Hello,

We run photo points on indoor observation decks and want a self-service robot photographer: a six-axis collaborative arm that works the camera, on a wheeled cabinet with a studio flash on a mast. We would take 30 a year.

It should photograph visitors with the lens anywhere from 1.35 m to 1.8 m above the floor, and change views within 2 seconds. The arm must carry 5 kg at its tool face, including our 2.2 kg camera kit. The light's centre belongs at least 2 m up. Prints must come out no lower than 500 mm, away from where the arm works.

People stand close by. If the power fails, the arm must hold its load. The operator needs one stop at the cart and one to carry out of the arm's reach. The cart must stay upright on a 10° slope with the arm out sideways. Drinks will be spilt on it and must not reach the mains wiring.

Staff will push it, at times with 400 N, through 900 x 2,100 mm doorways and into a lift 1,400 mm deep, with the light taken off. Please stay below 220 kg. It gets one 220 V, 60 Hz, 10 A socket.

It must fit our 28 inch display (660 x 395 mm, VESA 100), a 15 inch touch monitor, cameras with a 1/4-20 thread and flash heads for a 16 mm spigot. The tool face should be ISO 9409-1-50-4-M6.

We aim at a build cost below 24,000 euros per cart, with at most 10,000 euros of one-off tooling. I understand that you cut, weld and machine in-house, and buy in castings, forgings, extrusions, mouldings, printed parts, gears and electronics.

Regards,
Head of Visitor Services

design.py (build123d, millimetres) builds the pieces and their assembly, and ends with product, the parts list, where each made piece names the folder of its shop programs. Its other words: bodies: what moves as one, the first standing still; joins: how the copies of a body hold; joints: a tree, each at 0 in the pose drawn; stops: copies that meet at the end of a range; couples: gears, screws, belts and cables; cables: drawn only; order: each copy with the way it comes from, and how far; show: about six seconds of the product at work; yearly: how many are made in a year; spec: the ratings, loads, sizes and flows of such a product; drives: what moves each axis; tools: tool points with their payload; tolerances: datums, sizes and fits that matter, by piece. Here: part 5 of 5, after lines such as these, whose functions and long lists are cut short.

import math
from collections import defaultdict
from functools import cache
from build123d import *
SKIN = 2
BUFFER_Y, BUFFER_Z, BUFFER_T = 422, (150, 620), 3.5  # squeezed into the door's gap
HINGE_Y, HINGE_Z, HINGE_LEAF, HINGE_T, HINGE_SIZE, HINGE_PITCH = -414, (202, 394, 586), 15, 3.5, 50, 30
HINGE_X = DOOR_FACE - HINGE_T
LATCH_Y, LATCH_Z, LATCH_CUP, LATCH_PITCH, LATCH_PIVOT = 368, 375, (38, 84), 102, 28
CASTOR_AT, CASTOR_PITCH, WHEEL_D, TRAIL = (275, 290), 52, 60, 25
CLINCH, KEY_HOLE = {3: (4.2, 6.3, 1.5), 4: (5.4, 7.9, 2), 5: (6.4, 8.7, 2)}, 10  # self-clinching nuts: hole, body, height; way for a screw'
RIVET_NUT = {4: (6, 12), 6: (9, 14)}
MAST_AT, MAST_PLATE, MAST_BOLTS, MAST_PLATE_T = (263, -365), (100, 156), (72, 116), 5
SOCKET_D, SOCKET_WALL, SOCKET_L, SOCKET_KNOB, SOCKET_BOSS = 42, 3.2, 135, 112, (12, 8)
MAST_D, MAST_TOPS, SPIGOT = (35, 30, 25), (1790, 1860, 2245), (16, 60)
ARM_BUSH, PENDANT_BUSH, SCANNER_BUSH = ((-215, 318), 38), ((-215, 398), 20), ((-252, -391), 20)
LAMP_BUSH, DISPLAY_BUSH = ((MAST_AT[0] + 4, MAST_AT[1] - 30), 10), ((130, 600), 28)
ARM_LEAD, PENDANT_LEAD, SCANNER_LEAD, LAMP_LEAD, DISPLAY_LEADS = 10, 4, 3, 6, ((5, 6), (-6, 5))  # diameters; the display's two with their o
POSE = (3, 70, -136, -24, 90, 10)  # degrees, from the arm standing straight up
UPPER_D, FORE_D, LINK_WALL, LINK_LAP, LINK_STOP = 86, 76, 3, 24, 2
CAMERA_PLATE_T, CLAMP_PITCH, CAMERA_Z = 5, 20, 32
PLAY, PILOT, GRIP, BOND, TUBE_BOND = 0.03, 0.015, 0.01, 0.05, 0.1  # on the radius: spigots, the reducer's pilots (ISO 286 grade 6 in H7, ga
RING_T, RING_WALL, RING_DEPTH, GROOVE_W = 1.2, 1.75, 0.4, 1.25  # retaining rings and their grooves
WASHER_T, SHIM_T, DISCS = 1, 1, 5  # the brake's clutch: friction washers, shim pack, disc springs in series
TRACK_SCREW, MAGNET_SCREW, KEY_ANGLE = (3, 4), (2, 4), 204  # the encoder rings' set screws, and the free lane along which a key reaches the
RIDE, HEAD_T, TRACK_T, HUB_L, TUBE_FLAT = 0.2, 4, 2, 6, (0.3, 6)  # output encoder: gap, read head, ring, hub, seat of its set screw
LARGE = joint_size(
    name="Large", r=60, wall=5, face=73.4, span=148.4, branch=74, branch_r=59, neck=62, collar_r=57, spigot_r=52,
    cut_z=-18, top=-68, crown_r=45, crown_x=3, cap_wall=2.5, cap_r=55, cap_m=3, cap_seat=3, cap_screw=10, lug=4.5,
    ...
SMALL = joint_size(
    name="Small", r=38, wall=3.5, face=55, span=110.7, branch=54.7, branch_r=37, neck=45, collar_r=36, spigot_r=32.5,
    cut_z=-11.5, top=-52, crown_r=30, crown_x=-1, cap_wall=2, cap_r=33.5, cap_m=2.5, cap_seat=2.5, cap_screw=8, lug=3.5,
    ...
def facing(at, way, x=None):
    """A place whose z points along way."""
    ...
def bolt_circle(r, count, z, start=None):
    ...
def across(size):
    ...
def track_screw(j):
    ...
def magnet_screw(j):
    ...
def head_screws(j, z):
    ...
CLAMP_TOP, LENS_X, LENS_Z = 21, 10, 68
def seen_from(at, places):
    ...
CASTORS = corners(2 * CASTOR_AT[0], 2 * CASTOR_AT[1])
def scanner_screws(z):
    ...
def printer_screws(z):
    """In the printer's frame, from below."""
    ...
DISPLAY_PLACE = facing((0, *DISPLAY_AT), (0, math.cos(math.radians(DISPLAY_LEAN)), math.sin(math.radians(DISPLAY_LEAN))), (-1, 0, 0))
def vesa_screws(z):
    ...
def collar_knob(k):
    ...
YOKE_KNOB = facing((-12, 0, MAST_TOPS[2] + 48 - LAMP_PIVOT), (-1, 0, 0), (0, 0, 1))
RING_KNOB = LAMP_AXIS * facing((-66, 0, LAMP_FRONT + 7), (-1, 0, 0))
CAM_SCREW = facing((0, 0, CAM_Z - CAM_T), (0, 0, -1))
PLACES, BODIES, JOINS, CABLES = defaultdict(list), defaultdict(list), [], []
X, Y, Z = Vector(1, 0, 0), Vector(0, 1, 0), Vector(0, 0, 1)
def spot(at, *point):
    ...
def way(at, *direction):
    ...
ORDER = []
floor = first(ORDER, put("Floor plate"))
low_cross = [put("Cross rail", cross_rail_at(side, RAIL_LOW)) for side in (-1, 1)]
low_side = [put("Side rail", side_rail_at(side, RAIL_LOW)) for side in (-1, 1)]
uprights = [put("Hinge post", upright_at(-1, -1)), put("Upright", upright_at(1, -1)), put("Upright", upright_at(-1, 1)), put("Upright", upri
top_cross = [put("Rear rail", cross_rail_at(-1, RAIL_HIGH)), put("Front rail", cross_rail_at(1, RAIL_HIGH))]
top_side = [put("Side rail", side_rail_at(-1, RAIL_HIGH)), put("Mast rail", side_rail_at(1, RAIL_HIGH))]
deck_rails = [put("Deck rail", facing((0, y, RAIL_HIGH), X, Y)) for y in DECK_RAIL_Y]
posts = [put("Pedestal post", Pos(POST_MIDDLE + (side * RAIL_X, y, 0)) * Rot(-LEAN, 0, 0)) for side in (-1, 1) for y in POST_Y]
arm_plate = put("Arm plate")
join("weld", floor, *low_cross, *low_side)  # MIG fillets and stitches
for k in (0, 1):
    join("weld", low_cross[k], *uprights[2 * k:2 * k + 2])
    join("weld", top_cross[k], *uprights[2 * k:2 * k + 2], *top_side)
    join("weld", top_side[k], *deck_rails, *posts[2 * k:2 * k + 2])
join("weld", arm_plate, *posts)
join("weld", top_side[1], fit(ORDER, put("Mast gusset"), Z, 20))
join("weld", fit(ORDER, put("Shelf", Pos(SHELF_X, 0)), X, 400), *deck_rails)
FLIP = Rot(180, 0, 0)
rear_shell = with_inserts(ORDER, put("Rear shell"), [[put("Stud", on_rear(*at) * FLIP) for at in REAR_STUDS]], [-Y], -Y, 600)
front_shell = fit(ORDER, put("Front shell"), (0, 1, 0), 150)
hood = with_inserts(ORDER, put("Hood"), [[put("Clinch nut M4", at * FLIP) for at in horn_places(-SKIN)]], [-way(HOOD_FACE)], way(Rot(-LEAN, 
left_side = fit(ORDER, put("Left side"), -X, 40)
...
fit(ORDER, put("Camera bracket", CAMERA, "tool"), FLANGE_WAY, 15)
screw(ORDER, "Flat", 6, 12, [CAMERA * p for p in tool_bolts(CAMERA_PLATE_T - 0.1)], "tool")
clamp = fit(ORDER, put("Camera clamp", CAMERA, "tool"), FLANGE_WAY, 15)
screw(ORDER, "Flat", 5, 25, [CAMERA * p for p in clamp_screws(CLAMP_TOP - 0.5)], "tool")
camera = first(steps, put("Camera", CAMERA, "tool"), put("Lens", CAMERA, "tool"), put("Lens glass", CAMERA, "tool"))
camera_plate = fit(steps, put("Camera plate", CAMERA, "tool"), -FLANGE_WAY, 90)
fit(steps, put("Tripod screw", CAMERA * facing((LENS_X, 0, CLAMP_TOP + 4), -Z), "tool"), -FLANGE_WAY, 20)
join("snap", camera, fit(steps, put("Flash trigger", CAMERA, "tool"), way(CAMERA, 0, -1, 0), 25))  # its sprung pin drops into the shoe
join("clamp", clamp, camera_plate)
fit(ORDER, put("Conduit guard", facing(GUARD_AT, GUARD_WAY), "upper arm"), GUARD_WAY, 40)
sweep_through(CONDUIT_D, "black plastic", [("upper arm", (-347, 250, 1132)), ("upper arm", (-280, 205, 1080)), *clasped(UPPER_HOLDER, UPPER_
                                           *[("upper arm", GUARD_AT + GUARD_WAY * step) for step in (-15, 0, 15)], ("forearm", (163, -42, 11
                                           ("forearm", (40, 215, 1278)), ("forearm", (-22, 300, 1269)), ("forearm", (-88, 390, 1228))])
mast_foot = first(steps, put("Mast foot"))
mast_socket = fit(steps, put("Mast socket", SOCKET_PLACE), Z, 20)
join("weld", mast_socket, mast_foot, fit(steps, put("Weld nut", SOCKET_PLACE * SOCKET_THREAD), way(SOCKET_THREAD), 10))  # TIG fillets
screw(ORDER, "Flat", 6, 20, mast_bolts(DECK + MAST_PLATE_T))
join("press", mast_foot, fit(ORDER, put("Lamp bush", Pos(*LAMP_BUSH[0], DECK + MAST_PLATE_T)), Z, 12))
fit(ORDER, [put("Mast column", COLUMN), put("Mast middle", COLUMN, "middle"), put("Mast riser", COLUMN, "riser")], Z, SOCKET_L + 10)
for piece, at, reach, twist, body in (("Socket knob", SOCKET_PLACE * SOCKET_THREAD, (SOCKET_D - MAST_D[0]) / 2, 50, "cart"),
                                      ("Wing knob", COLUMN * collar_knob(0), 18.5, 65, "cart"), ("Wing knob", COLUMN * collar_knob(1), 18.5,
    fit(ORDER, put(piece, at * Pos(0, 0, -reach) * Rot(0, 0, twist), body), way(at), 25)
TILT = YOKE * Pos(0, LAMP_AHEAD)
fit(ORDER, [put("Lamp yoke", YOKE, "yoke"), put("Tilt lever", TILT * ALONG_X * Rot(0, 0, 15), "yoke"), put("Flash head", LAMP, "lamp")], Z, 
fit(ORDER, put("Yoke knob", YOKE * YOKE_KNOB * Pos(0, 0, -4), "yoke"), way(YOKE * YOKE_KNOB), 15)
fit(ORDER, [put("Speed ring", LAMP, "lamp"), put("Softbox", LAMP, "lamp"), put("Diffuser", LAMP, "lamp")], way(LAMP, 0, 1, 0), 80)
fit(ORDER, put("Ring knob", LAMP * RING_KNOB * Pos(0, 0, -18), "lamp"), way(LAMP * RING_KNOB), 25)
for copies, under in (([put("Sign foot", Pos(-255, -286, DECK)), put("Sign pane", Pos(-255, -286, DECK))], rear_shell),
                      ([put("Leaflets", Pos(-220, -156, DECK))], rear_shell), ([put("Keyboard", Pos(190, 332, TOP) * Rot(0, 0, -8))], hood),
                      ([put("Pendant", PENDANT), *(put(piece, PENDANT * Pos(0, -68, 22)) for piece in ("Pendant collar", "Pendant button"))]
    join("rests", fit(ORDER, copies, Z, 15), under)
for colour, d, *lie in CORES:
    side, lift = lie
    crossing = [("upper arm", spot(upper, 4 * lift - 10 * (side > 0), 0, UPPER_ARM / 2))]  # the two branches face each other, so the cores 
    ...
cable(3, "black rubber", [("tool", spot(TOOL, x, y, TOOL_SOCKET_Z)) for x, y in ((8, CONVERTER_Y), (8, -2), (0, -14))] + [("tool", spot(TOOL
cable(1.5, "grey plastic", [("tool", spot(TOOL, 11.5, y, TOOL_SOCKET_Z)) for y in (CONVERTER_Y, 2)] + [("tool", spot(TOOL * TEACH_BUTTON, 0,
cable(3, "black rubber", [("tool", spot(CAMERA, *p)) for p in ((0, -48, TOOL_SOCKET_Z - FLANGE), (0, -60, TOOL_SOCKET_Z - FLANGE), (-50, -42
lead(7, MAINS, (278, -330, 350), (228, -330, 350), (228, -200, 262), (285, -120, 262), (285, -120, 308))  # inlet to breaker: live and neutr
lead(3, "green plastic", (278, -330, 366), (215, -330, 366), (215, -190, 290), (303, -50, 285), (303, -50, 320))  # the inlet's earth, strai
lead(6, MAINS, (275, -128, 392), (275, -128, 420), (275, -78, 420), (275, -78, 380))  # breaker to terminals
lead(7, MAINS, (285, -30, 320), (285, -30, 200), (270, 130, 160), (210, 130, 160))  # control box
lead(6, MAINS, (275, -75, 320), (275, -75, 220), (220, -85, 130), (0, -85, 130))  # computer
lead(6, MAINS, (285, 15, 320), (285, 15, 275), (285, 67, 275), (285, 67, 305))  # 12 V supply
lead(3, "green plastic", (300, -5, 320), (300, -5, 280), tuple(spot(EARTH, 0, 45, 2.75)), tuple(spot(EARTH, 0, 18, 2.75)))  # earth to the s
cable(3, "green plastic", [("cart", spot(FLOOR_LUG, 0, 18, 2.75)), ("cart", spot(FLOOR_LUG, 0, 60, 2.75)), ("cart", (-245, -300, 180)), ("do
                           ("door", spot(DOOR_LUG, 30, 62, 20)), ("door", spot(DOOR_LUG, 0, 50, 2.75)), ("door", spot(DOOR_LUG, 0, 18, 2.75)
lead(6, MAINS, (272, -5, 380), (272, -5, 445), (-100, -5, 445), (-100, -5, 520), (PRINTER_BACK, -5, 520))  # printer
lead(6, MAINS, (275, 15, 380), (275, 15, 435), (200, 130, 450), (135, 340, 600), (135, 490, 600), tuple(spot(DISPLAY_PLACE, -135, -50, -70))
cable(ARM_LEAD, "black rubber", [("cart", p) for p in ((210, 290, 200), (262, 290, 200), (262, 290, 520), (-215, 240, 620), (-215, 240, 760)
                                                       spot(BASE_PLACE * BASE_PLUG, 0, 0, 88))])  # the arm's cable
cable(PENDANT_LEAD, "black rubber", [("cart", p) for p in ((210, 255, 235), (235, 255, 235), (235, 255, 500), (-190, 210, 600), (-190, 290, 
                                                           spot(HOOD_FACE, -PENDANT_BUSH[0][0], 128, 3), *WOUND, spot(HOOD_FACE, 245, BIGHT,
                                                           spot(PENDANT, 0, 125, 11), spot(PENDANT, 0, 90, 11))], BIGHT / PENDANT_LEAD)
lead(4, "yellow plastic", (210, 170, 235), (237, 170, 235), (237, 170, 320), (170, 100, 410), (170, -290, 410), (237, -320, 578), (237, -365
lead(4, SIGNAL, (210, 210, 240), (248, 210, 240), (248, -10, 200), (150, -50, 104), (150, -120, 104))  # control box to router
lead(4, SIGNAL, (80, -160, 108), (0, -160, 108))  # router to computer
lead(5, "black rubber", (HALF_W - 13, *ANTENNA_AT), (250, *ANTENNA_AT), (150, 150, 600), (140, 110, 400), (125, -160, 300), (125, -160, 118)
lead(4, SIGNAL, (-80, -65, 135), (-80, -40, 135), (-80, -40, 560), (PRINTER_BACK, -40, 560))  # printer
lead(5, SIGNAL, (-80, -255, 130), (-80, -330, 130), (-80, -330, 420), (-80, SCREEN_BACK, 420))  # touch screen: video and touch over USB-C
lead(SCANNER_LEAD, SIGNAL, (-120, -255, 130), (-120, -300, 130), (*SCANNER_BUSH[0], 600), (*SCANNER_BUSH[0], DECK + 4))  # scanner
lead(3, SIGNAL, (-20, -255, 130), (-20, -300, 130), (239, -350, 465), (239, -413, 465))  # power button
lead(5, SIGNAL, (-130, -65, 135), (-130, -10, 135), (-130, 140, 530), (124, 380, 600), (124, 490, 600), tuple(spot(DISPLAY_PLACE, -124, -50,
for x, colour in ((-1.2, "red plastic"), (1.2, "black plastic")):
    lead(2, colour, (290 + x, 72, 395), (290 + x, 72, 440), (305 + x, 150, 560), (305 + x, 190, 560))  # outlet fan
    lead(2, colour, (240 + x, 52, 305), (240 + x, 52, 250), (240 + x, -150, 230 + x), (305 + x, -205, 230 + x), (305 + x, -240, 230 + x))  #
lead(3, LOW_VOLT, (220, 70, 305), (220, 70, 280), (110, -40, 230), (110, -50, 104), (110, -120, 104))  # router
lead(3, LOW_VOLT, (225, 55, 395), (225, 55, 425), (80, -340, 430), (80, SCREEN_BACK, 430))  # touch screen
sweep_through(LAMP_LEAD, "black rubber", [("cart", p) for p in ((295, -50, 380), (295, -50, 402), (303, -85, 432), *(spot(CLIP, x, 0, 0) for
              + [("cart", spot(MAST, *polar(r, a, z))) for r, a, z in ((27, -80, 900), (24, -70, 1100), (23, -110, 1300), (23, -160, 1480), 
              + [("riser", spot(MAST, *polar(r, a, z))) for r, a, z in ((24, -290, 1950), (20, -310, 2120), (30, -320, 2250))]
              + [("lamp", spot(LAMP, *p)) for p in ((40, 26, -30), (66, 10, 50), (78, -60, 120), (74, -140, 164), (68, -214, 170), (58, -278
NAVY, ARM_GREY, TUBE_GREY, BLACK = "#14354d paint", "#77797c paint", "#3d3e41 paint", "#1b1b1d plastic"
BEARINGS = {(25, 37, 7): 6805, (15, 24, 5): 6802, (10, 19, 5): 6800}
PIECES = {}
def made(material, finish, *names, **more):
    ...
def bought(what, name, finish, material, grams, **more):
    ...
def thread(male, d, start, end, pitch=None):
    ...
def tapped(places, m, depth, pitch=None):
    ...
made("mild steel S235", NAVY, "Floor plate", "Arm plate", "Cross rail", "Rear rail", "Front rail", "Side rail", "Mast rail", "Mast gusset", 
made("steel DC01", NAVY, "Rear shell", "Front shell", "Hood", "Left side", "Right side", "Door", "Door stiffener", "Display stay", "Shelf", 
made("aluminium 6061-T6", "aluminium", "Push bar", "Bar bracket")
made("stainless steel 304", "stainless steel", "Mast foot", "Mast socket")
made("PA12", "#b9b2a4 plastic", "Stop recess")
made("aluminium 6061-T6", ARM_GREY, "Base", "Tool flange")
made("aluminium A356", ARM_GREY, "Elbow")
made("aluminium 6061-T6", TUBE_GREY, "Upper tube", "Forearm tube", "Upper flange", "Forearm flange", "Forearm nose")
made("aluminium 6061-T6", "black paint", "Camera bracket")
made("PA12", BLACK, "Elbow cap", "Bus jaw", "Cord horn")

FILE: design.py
for j, gear, motor, grams in ((LARGE, 25, "85 x 23, 48 V, 0.125 N m/A, 0.2 ohm, 2 N m at 16 A and 3050 rpm, 2.9 N m at 23 A peak", (400, 150, 150, 170, 190, 470, 330, 35)),
                              (SMALL, 14, "50 x 14, 48 V, 0.1 N m/A, 0.9 ohm, 0.4 N m at 4 A and 3800 rpm, 0.8 N m at 8 A peak", (100, 35, 45, 35, 40, 140, 115, 15))):
    n, gear_set, rollers = j.name + " ", f"strain wave reducer, hat component set size {gear}, 100:1", f"crossed-roller bearing {2 * j.bore_r} x {2 * j.seat_r}, with lip seal, face O-rings and bolt circles"
    solenoid = f"brake pin solenoid 48 V 3 W, spring applied, hardened pin {j.pin}, stroke {j.stroke}"
    made("aluminium A356", ARM_GREY, n + "housing")
    made("PA12", BLACK, n + "cap")
    made("rubber NBR", "black rubber", n + "band")
    made("acetal (POM)", BLACK, n + "wear ring")
    made("aluminium 6061-T6", "aluminium", n + "motor case", n + "adapter", n + "cable plate")
    made("alloy steel 42CrMo4", "steel", n + "motor shaft")
    made("steel C45", "blackened steel", n + "output flange", n + "brake star")
    made("phosphor bronze", "bronze", n + "friction washer")
    made("stainless steel 304", "stainless steel", n + "cable tube")
    made("FR4", "green plastic", n + "drive board")
    bought("frameless torque motor " + motor, n + "stator", "copper", "steel", grams[0])
    bought("frameless torque motor " + motor, n + "rotor", "steel", "steel", grams[1])
    bought(gear_set, n + "flexspline", "steel", "steel", grams[2])
    bought(gear_set, n + "wave generator", "steel", "steel", grams[3])
    bought(gear_set, n + "circular spline", "steel", "steel", grams[4])
    bought(rollers, n + "roller outer", "steel", "steel", grams[5])
    bought(rollers, n + "roller inner", "steel", "steel", grams[6], threads=tapped(bolt_circle(j.inner_r, j.bolts, j.ring_z), j.m, j.inner_w))
    bought(solenoid, n + "brake solenoid", "zinc steel", "steel", grams[7] * 0.5)
    bought(solenoid, n + "brake pin", "steel", "steel", grams[7] * 0.08)
    bought(f"two-pole magnetic encoder ring {2 * j.magnet_r} on hub, bore {2 * j.tail_r}", n + "motor encoder", "blackened steel", "steel", grams[7] * 0.4, threads=tapped([magnet_screw(j)], *MAGNET_SCREW))
    bought(f"absolute multipole encoder ring {2 * j.magnet_r} on steel hub, bore {j.tube[0]}", n + "output encoder", "blackened steel", "steel", grams[7] * 0.7, threads=tapped([track_screw(j)], *TRACK_SCREW))
    bought(f"off-axis read head for a {2 * j.magnet_r} multipole ring, 19 bit, SPI, 5 V 0.15 A, with lead", n + "read head", BLACK, "PBT-GF30", 2, threads=tapped([at * FLIP for at in head_screws(j, j.plate_z)], 2, HEAD_T))
    bought(f"stack of {DISCS} disc springs {2 * j.star_root:g} x {2 * (j.tail_r + j.disc_play):g} x {j.disc[0]} in series, free height {DISCS * j.disc[1]:g}, {j.spring_force} N fitted",
           n + "clutch spring", "blackened steel", "spring steel", 11 if j is LARGE else 2, flexible=True)
    bought(f"pack of shim rings DIN 988 {2 * j.tail_r} x {j.shim_d}, 0.3 to 1.2 thick", n + "clutch shim", "steel", "steel", 2.6 if j is LARGE else 1.3)
    for piece, seat, d in (("seat ring", "bore", j.ball[1]), ("shaft ring", "shaft", j.ball[0]), ("clutch ring", "shaft", 2 * j.tail_r)):
        bought(f"retaining ring (circlip) for a {d:g} {seat}, constant section {RING_WALL} x {RING_T}", n + piece, "blackened steel", "spring steel", d / 20, flexible=True)
    bought(f"wave spring washer for a {j.ball[1]} bearing, free height 2, 30 N fitted", n + "bearing spring", "blackened steel", "spring steel", 0.4, flexible=True)
    bought("rotary shaft seal NBR {} x {} x {}".format(*j.shaft_seal), n + "shaft seal", "black rubber", "rubber", 1)
    bought(f"keyed 3-pole board socket with plug, {'25' if j is LARGE else '10'} A", n + "phase socket", BLACK, "PA6", 4 if j is LARGE else 1.5)
    bought(f"cable grommet for a {j.tube[0] - 2 * j.tube[1]:g} hole", n + "tube bush", "black rubber", "rubber", 0.5)
    bought(f"5-pole board socket {j.socket[2]} high, with three keyed, latching plugs for 48 V, signals and ground, 25 A", n + "bus socket", "white plastic", "brass", 3)
    bought(f"hexagon spacer M{j.mount_m} x {j.spacer}, male and female", n + "spacer", "brass", "brass", j.spacer / 6,
           threads=[thread(True, j.mount_m, (0, 0, 0), (0, 0, -6)), thread(False, j.mount_m, (0, 0, j.spacer), (0, 0, j.spacer - 7))])
    PIECES.update({n + kind + ring_name: {"bought": f"BEARING {BEARINGS[size]}"} for kind, size in (("bearing", j.ball), ("tube bearing", j.tube_ball)) for ring_name in (" inner", " outer")})
    PIECES.update({n + "brim seal": {"bought": f"ORING {j.brim_seal}x{j.cord}"}, n + "flange seal": {"bought": f"ORING {j.ring_seal}x{j.cord}"}})
for name in PLACES:
    if " screw M" in name:
        PIECES[name] = {"bought": {"Cap": "ISO4762", "Flat": "ISO10642", "Button": "ISO7380", "Set": "ISO4026"}[name.split()[0]] + " " + name.split()[-1]}
    if name.startswith("Dowel "):
        PIECES[name] = {"bought": "ISO2338 " + name.split()[-1]}

PIECES.update({"Lock nut M4": {"bought": "ISO10511 M4"}, "Nut M12": {"bought": "ISO4032 M12"}, "Stud": {"bought": "STUD M4x12", "finish": NAVY}, "Fan stud": {"bought": "STUD M4x35", "finish": NAVY}, **{f"Clinch nut M{m}": {"bought": f"CLINCH M{m}"} for m in CLINCH},
               "Door buffer": {"bought": f"FOOT 10x{BUFFER_T}"}, "Dowel": {"bought": "ISO2338 6x16"}, "Tool dowel": {"bought": "ISO2338 6x10"}})
bought("serrated lock washer DIN 6798 A 4.3", "Lock washer", "zinc steel", "steel", 0.2), bought("crimped ring lug M4, 2.5 mm2", "Earth lug", "tin", "copper", 1)
for m, (_, length) in RIVET_NUT.items():
    bought(f"flush rivet nut M{m}", f"Rivet nut M{m}", "zinc steel", "steel", m**2 / 10, threads=tapped([Location()], m, length))
bought("round weld nut M8 with pilot", "Weld nut", "stainless steel", "stainless steel", 10, threads=tapped([Pos(0, 0, SOCKET_BOSS[1])], 8, SOCKET_BOSS[1] + 2.5))
for name, (_, d) in (("Arm bush", ARM_BUSH), ("Pendant bush", PENDANT_BUSH), ("Scanner bush", SCANNER_BUSH), ("Display bush", DISPLAY_BUSH)):
    bought(f"split cord-grip grommet for a {d} hole", name, "black rubber", "rubber", 2)
bought(f"cable grommet for a {LAMP_BUSH[1]} hole", "Lamp bush", "black rubber", "rubber", 1), bought(f"cable clamp (P-clip) for a {LAMP_LEAD} cord", "Cord clip", "zinc steel", "steel", 3)
bought("keyed 2-pole board socket with plug, 2 A", "Brake socket", "white plastic", "PA6", 0.3), bought("keyed 6-pole board socket with plug, 1 A", "Encoder socket", "white plastic", "PA6", 0.4)
bought("potted DC-DC converter 48 V to 9 V 15 W, fused, with a CAN input for the teach button and the bus's 120 ohm end", "Tool converter", BLACK, "PBT-GF30", 10)
CASTOR = "swivel castor 60, plate 70 x 70, 100 kg"
bought(CASTOR, "Castor plate", "zinc steel", "steel", 170), bought(CASTOR, "Castor fork", "blackened steel", "steel", 150)
bought(CASTOR, "Castor wheel", "#c9cbc8 plastic", "PA6", 35), bought(CASTOR, "Castor tyre", "black rubber", "TPU", 25)
FOOT = "levelling foot 44 with a bonded non-slip rubber pad, M12 x 96"
bought(FOOT, "Levelling foot", "zinc steel", "steel", 185, threads=[thread(True, 12, (0, 0, 26), (0, 0, 112))]), bought(FOOT, "Foot pad", "black rubber", "rubber NBR", 5)
bought("butt hinge 50 x 46, cranked 5", "Frame leaf", "chrome", "zinc", 40), bought("butt hinge 50 x 46, cranked 5", "Door leaf", "chrome", "zinc", 22)
LATCH = "flush quarter-turn handle with detent and key lock"
bought(LATCH, "Latch body", "chrome", "zinc", 210, threads=tapped([facing((0, y, 0), -Z) for y in across(LATCH_PITCH)], 4, 5.2)), bought(LATCH, "Latch handle", BLACK, "zinc", 70, threads=tapped([CAM_SCREW * Pos(0, 0, -0.2)], 5, 11.8))
bought("flat cam 52 with a square hole 8", "Latch cam", "zinc steel", "steel", 22)
TOUCH, FRONT = "open-frame touch monitor 15 inch, front sealed to IP65, 12 V 20 W", "monitor 28 inch, 220 V 40 W"
bought(TOUCH, "Touch screen", BLACK, "steel", 2450), bought(TOUCH, "Touch glass", "#232b33 plastic", "glass", 550)
bought(FRONT, "Front display", BLACK, "ABS", 3700, threads=tapped(seen_from(DISPLAY_PLACE, vesa_screws(0)), 4, 10)), bought(FRONT, "Display glass", "#1d2733 plastic", "glass", 600)
bought("emergency stop button 22 mm, 2 NC, 24 V 3 A", "Stop button", "#d2182b plastic", "PA6", 50, threads=[thread(True, 22, (0, 0, 0), (0, 0, -17), 1)])
bought("guard collar for a 22 mm stop button", "Stop guard", "#f08a14 plastic", "PA6", 35)
bought("metal push button 22 mm, 1 NO, 24 V 2 A", "Power button", "stainless steel", "stainless steel", 40, threads=[thread(True, 22, (0, 0, 0), (0, 0, -13), 1)])
bought("panel nut M22 x 1", "Panel nut", "brass", "brass", 8, threads=[thread(False, 22, (0, 0, 0), (0, 0, 5), 1)])
bought("arm control box, 220 V in, 48 V 1000 W out with current limit and braking resistor, two-channel stop input, and a brake output on a safety relay that opens when the mains fail", "Control box", "#2c2e31 paint", "steel", 8300)
bought("dye-sublimation photo printer, 220 V 300 W", "Printer", "#d9d9d4 plastic", "steel", 12000, threads=tapped(printer_screws(0), 5, 8))
bought(f"edge seal EPDM for {SKIN} mm sheet, bonded into a frame", "Printer seal", "black rubber", "rubber EPDM", 30)
bought("self-adhesive frame seal EPDM, 1 mm", "Screen seal", "black rubber", "rubber EPDM", 22)
bought("self-adhesive cell-rubber strip EPDM 5 x 4", "Door seal", "black rubber", "rubber EPDM", 8)
bought("fanless industrial computer, 220 V 90 W", "Computer", "aluminium", "aluminium", 2400)
bought("Ethernet router with Wi-Fi and an antenna socket, 12 V 6 W", "Router", BLACK, "steel", 250)
bought("stub antenna 2.4 and 5 GHz, M22 stud, with coaxial lead", "Antenna", BLACK, "ABS", 60, threads=[thread(True, 22, (0, 0, 0), (0, 0, -13), 1)])
bought("axial fan 120 x 25, 12 V 3 W", "Fan", BLACK, "PBT-GF30", 160), bought("wire finger guard 120", "Fan guard", "chrome", "steel", 40)
bought("insulating boot for a panel inlet", "Inlet boot", "black rubber", "rubber", 12)
bought("mains inlet C14 with cord lock, filter, fuse and switch, 250 V 10 A", "Mains inlet", BLACK, "PA6", 70)
bought("top-hat rail 35 x 7.5 x 280", "DIN rail", "zinc steel", "steel", 90)
bought("residual-current breaker with overload trip, 2-pole, 10 A 30 mA, for top-hat rail", "Breaker", "white plastic", "PA6", 200)
bought("finger-safe terminal blocks L, N and PE, 250 V 24 A, for top-hat rail", "Terminal strip", "grey plastic", "PA6", 250)
bought("power supply 220 V to 12 V 60 W, for top-hat rail", "Power supply", "aluminium", "PA6", 330)
bought("circular connector M20, 48 V 25 A, brake rail and CAN, with locking plug", "Base plug", BLACK, "PA6", 120, threads=[thread(True, 20, (0, 0, 0), (0, 0, -12), 1.5)])
bought("circular connector M8, 8-pole, with plug", "Tool socket", BLACK, "brass", 8, threads=[thread(True, 8, (0, 0, 0), (0, 0, -8), 1)])
bought("metal push button M8, 1 NO, 24 V 0.1 A", "Teach button", "stainless steel", "stainless steel", 4, threads=[thread(True, 8, (0, 0, 0), (0, 0, -10), 1)])
KIT = "mirrorless camera with Wi-Fi, zoom lens and DC coupler, 9 V 15 W"
bought(KIT, "Camera", BLACK, "aluminium", 880, threads=tapped([facing((LENS_X, 0, CAMERA_Z), -Z)], 6.35, 7, 1.27)), bought(KIT, "Lens", "#2a2a2d plastic", "aluminium", 760), bought(KIT, "Lens glass", "#101a26 plastic", "glass", 60)
bought("radio flash trigger with a locking shoe foot and its own cells", "Flash trigger", BLACK, "ABS", 90)
bought("quick-release lever clamp for a 38 mm dovetail", "Camera clamp", "black paint", "aluminium", 170)
bought("dovetail L-plate 38", "Camera plate", "black paint", "aluminium", 130)
bought("camera screw 1/4-20 x 12", "Tripod screw", "stainless steel", "stainless steel", 5, threads=[thread(True, 6.35, (0, 0, 0), (0, 0, -12), 1.27)])
for name, d in (("Upper", UPPER_D), ("Forearm", FORE_D)):
    bought(f"conduit holder with strap clamp for a {d} tube", name + " holder", BLACK, "PA6", 140)
    bought(f"worm-drive hose clamp {d}", name + " strap", "stainless steel", "stainless steel", 28)
bought("clip-on wear ring for a 28 conduit", "Conduit guard", BLACK, "PA6", 30)
COLUMN_KIT, FLASH, BOX = "telescopic light column 35/30/25 with 16 mm spigot", "studio flash 400 Ws, 220 V 500 W, with radio receiver, tilt bracket and thermal cut-out", "softbox 45 x 45 with rods, speed ring and diffuser"
bought(COLUMN_KIT, "Mast column", "#26262a paint", "aluminium", 460, threads=tapped([collar_knob(0)], 8, 18)), bought(COLUMN_KIT, "Mast middle", "#26262a paint", "aluminium", 320, threads=tapped([collar_knob(1)], 8, 18))
bought(COLUMN_KIT, "Mast riser", "#26262a paint", "aluminium", 260)
for name, finish in (("Wing knob", BLACK), ("Socket knob", "chrome")):
    bought("wing screw M8 x 25", name, finish, "steel", 25, threads=[thread(True, 8, (0, 0, 0), (0, 0, 25))])
bought("wing screw M6 x 12", "Yoke knob", BLACK, "steel", 10, threads=[thread(True, 6, (0, 0, 0), (0, 0, 12))])
bought("thumb screw M5 x 27", "Ring knob", "stainless steel", "stainless steel", 12, threads=[thread(True, 5, (0, 0, 0), (0, 0, 27))])
bought(FLASH, "Lamp yoke", BLACK, "aluminium", 120, threads=tapped([YOKE_KNOB], 6, 4)), bought(FLASH, "Tilt lever", BLACK, "steel", 60), bought(FLASH, "Flash head", "#222225 plastic", "aluminium", 2300)
bought(BOX, "Speed ring", "black paint", "aluminium", 220, threads=tapped([RING_KNOB], 5, 18)), bought(BOX, "Softbox", "#161617 plastic", "PA6", 330), bought(BOX, "Diffuser", "white plastic", "PA6", 30)
SCAN, JOG = "presentation barcode scanner, USB 5 V 2 W", "jog pendant with emergency stop, 2 NC, and a lead of 4.2 m"
bought(SCAN, "Scanner", BLACK, "ABS", 300, threads=tapped(scanner_screws(0), 4, 10)), bought(SCAN, "Scanner window", "#3a2326 plastic", "PC", 8)
bought(JOG, "Pendant", "#35373a plastic", "ABS", 220), bought(JOG, "Pendant collar", "#e3c21d plastic", "ABS", 8), bought(JOG, "Pendant button", "#d2182b plastic", "ABS", 12)
bought("table sign holder", "Sign foot", "white plastic", "ABS", 70), bought("table sign holder", "Sign pane", "clear", "acrylic", 45)
bought("wireless keyboard with its own cells", "Keyboard", "white plastic", "ABS", 380)
bought("stack of A6 leaflets", "Leaflets", "#9aa8d8 paint", "card", 190, prop=True)
bought("key on a lanyard", "Key lanyard", "#d8283c plastic", "PP", 20, prop=True)

RATIO = 101  # the flexspline stands still and the rigid ring turns
# Through the reducer at 70% the large motor gives 141 N m, and 205 at its peak; at 60% the small one gives 24 and 48.
# The ratings are less: what the reducers bear as a mean and as a repeated peak. With 5 kg and the camera
# at full reach the shoulder holds 126 N m, and the 78 that are left bring it to 180 degrees a second in about 0.4 s.
# At top speed (317 and 397 rad/s) both motors make 39.7 V of back EMF; peak current adds 4.6 V and 7.2 V, so 48 V is enough.
# The control box's 1000 W carry a large joint's peak torque to 170 degrees a second, and are shared out when several axes move.
# A brake's star slips between its washers at 2 x friction x spring force x mean radius. As drawn, at a friction of 0.15, that is
# 189 N m at a large joint and 23 at a wrist: 1.5 and 1.7 times the 126 and 13.6 N m of the rated load. Each clutch is measured
# on the bench and shimmed to 190 to 210 or 23 to 26 N m; a shim of 0.1 makes 4% or 7%, and the pack takes up frictions to 0.22.
# The springs are 2.05 and 1.1 from free, so 0.15 of wear leaves 179 and 21 N m. A pin that drops at speed, with 20% more friction and
# the reducer's losses added, puts 360 and 52 N m on the reducer, within the 369 and 70 that it bears as a momentary peak.
MOTION, DRIVES, GEARING, STOPS = [], [], [], []
for each, angle, axis in zip(JOINTS, POSE, (Z, -LEFT, -LEFT, -LEFT, J5.out, J6.out)):
    on, moves = (each.output_body, each.body) if each in (J1, J2) else (each.body, each.output_body)
    limit, large = 165 if each is J3 else 360, each.j is LARGE  # the joints' own travel; the controller keeps the arm clear of cart, mast and conduit, and off the print outlet's side
    MOTION += [{"name": each.name, "type": "hinge", "on": on, "moves": moves, "at": list(spot(each.at, 0, 0, each.j.ring_z - each.j.inner_w / 2)), "axis": list(axis), "range": [-limit - angle, limit - angle]},
               {"name": each.name + " rotor", "type": "hinge", "on": each.body, "moves": each.name + " rotor", "at": list(spot(each.at)), "axis": list(axis)},
               {"name": each.name + " clutch", "type": "hinge", "on": each.name + " rotor", "moves": each.name + " star", "at": list(spot(each.at, 0, 0, each.j.star_z - each.j.star_t / 2)), "axis": list(axis),
                "holds_by": each.clutch[:2]},
               {"name": each.name + " brake", "type": "slide", "on": each.body, "moves": each.name + " pin", "at": list(spot(each.brake_at, 0, 0, each.j.solenoid[0])), "axis": list(-way(each.brake_at)),
                "range": [0, each.j.stroke], "holds_by": each.brake}]  # the coil holds the pin in and its spring throws it out
    STOPS += [{"joint": each.name + " brake", "at": end, "between": each.brake[::-1]} for end in (0, each.j.stroke)]
    GEARING.append({"follows": each.name + " rotor", "drive": each.name, "ratio": -RATIO if each in (J1, J2) else RATIO, "between": [each.cam, each.flexspline if each in (J1, J2) else each.spline], "unit": True})
    DRIVES.append({"joint": each.name, "by": [each.stator, each.rotor], "rated": 140 if large else 14, "peak": 204 if large else 36, "speed": 180 if large else 225, "brake": True})
MOTION += [{"name": "door", "type": "hinge", "on": "cart", "moves": "door", "at": [HINGE_X, HINGE_Y, HINGE_Z[1]], "axis": [0, 0, 1], "range": [0, 180], "after": {"latch": 90}, "holds_by": ["Latch cam-1", uprights[2]]},
           {"name": "latch", "type": "hinge", "on": "door", "moves": "latch", "at": list(spot(LATCH_PLACE, 0, LATCH_PIVOT, 0)), "axis": [1, 0, 0], "range": [0, 90], "holds_by": ["Latch body-1", "Latch handle-1"]},
           {"name": "lower mast", "type": "slide", "on": "cart", "moves": "middle", "at": [*MAST_AT, MAST_TOPS[0]], "axis": [0, 0, 1], "range": [0, 700], "holds_by": ["Wing knob-1", "Mast middle-1"]},
           {"name": "upper mast", "type": "slide", "on": "middle", "moves": "riser", "at": [*MAST_AT, MAST_TOPS[1]], "axis": [0, 0, 1], "range": [-385, 365], "holds_by": ["Wing knob-2", "Mast riser-1"]},
           {"name": "lamp swivel", "type": "hinge", "on": "riser", "moves": "yoke", "at": [*MAST_AT, MAST_TOPS[2] + 45], "axis": [0, 0, 1], "holds_by": ["Yoke knob-1", "Mast riser-1"]},
           {"name": "lamp tilt", "type": "hinge", "on": "yoke", "moves": "lamp", "at": list(spot(TILT)), "axis": list(way(TILT, 1, 0, 0)), "range": [-22, 80], "holds_by": ["Lamp yoke-1", "Flash head-1"]}]
for k, (x, y) in enumerate(CASTORS, 1):
    MOTION += [{"name": f"swivel {k}", "type": "hinge", "on": "cart", "moves": f"fork {k}", "at": [x, y, 68], "axis": [0, 0, 1]},
               {"name": f"wheel {k}", "type": "hinge", "on": f"fork {k}", "moves": f"wheel {k}", "at": [x, y - TRAIL, WHEEL_D / 2], "axis": [1, 0, 0]}]


def shot(seconds, *angles):
    return {"move": {each.name: angle - drawn for each, angle, drawn in zip(JOINTS, angles, POSE)}, "seconds": seconds}


FLASHES = [{"light": True, "seconds": 0.2}, {"light": False, "seconds": 0.1}]

# The housing's seat centres the wave generator in its gear, so it and the rims of motor case and adapter are held closer than the rest.
TOLERANCES = {f"{j.name} {piece}": {"features": [{"at": [-r, 0, z], "size": size}]} for j in (LARGE, SMALL)
              for piece, r, z, size in (("housing", j.seat_r, j.brim_z, "H7"), ("motor case", j.seat_r - PILOT, j.shoulder + j.plate / 2, "js6"),
                                        ("adapter", j.seat_r - PILOT, j.brim_z - j.plate / 2, "js6"))}

# Rails and what they feed:
#   220 V 10 A, inlet > breaker > terminal strip: control box, computer, printer, front display, flash, 12 V supply; 2,100 W with all at their peaks.
#     Earth goes from the inlet to the terminal strip, on to each of these and to the shell's stud, and from the floor plate to the door.
#   48 V 21 A, control box > arm cable > base plug > bus (48 V, ground, signals) from drive board to drive board > tool converter.
#     Cores (2.5 mm2), plugs (25 A) and the boards' planes bear the 21 A all the way, so the box's current limit protects the whole chain.
#     Each drive board feeds its motor (three leads; 23 A peak in joints 1 to 3, 8 A in the wrists), and makes its own 12 V, 5 V and 3.3 V.
#     It reads the motor's ring with a chip, and the output's ring by the read head (six-core lead); the output's ring only tells which turn
#     the motor is in, and the motor's ring gives the fine angle. A thermistor watches its DC link.
#   48 V 0.4 A brake rail, control box's safety relay > arm cable > third wire of the bus's signal core > each brake solenoid (pair, with a transistor
#     in its return). Nothing on the boards joins it to the 48 V bus, so a motor that is driven by the arm's weight cannot hold a pin in.
#   9 V 1.7 A, tool converter > tool socket > camera's DC coupler; the converter also reports the teach button. The computer works the camera over the router's Wi-Fi,
#     by the antenna on the pedestal's side.
#   12 V 5 A, power supply: both fans, router, touch screen.
#   24 V safety loop, control box: rear stop button and pendant, two channels each. Either one ramps the motors down and then cuts the 48 V
#     and the brake rail, so that the pins drop into stars that stand still. If the mains fail, the safety relay falls off within 20 ms and all six
#     pins drop at once, whatever the firmware does; so they do if the arm's cable breaks. A star that is caught at speed slips, and brakes its joint by friction.
#   5 V USB, computer: scanner, printer, touch panel; its power button on the rear panel. The camera fires the flash by radio.
product = {
    "name": "Robot photographer on a wheeled cabinet",
    "yearly": 30,
    "pieces": PIECES,
    "bodies": dict(BODIES),
    "joins": JOINS,
    "joints": MOTION,
    "stops": STOPS,
    "couples": GEARING,
    "drives": DRIVES,
    "tools": [{"on": tool_flange, "at": list(spot(CAMERA)), "payload_kg": 5}],
    "cables": CABLES,
    "tolerances": TOLERANCES,
    "order": ORDER,
    "show": [shot(1.8, -20, 8, -22, -98, 90, 30), *FLASHES,
             shot(1.3, 18, -10, -75, -5, 80, -12), *FLASHES,
             shot(1.3, 0, -62, -72, 58, 100, 0), *FLASHES,
             shot(1.6, *POSE)],
    # mass: the arm is 22 kg; the cart's is an estimate
    "spec": {"grams": 191000, "volts": 220, "watts": 2100, "loads": [{"on": tool_flange, "newtons": 50, "way": [0, 0, -1]}, {"on": "Push bar-1", "newtons": 400, "way": [0, 1, 0]}],
             "mates": [[tool_flange, "PCD 50"], ["Display stay-1", "VESA 100"], [camera, "1/4-20"]]},
}
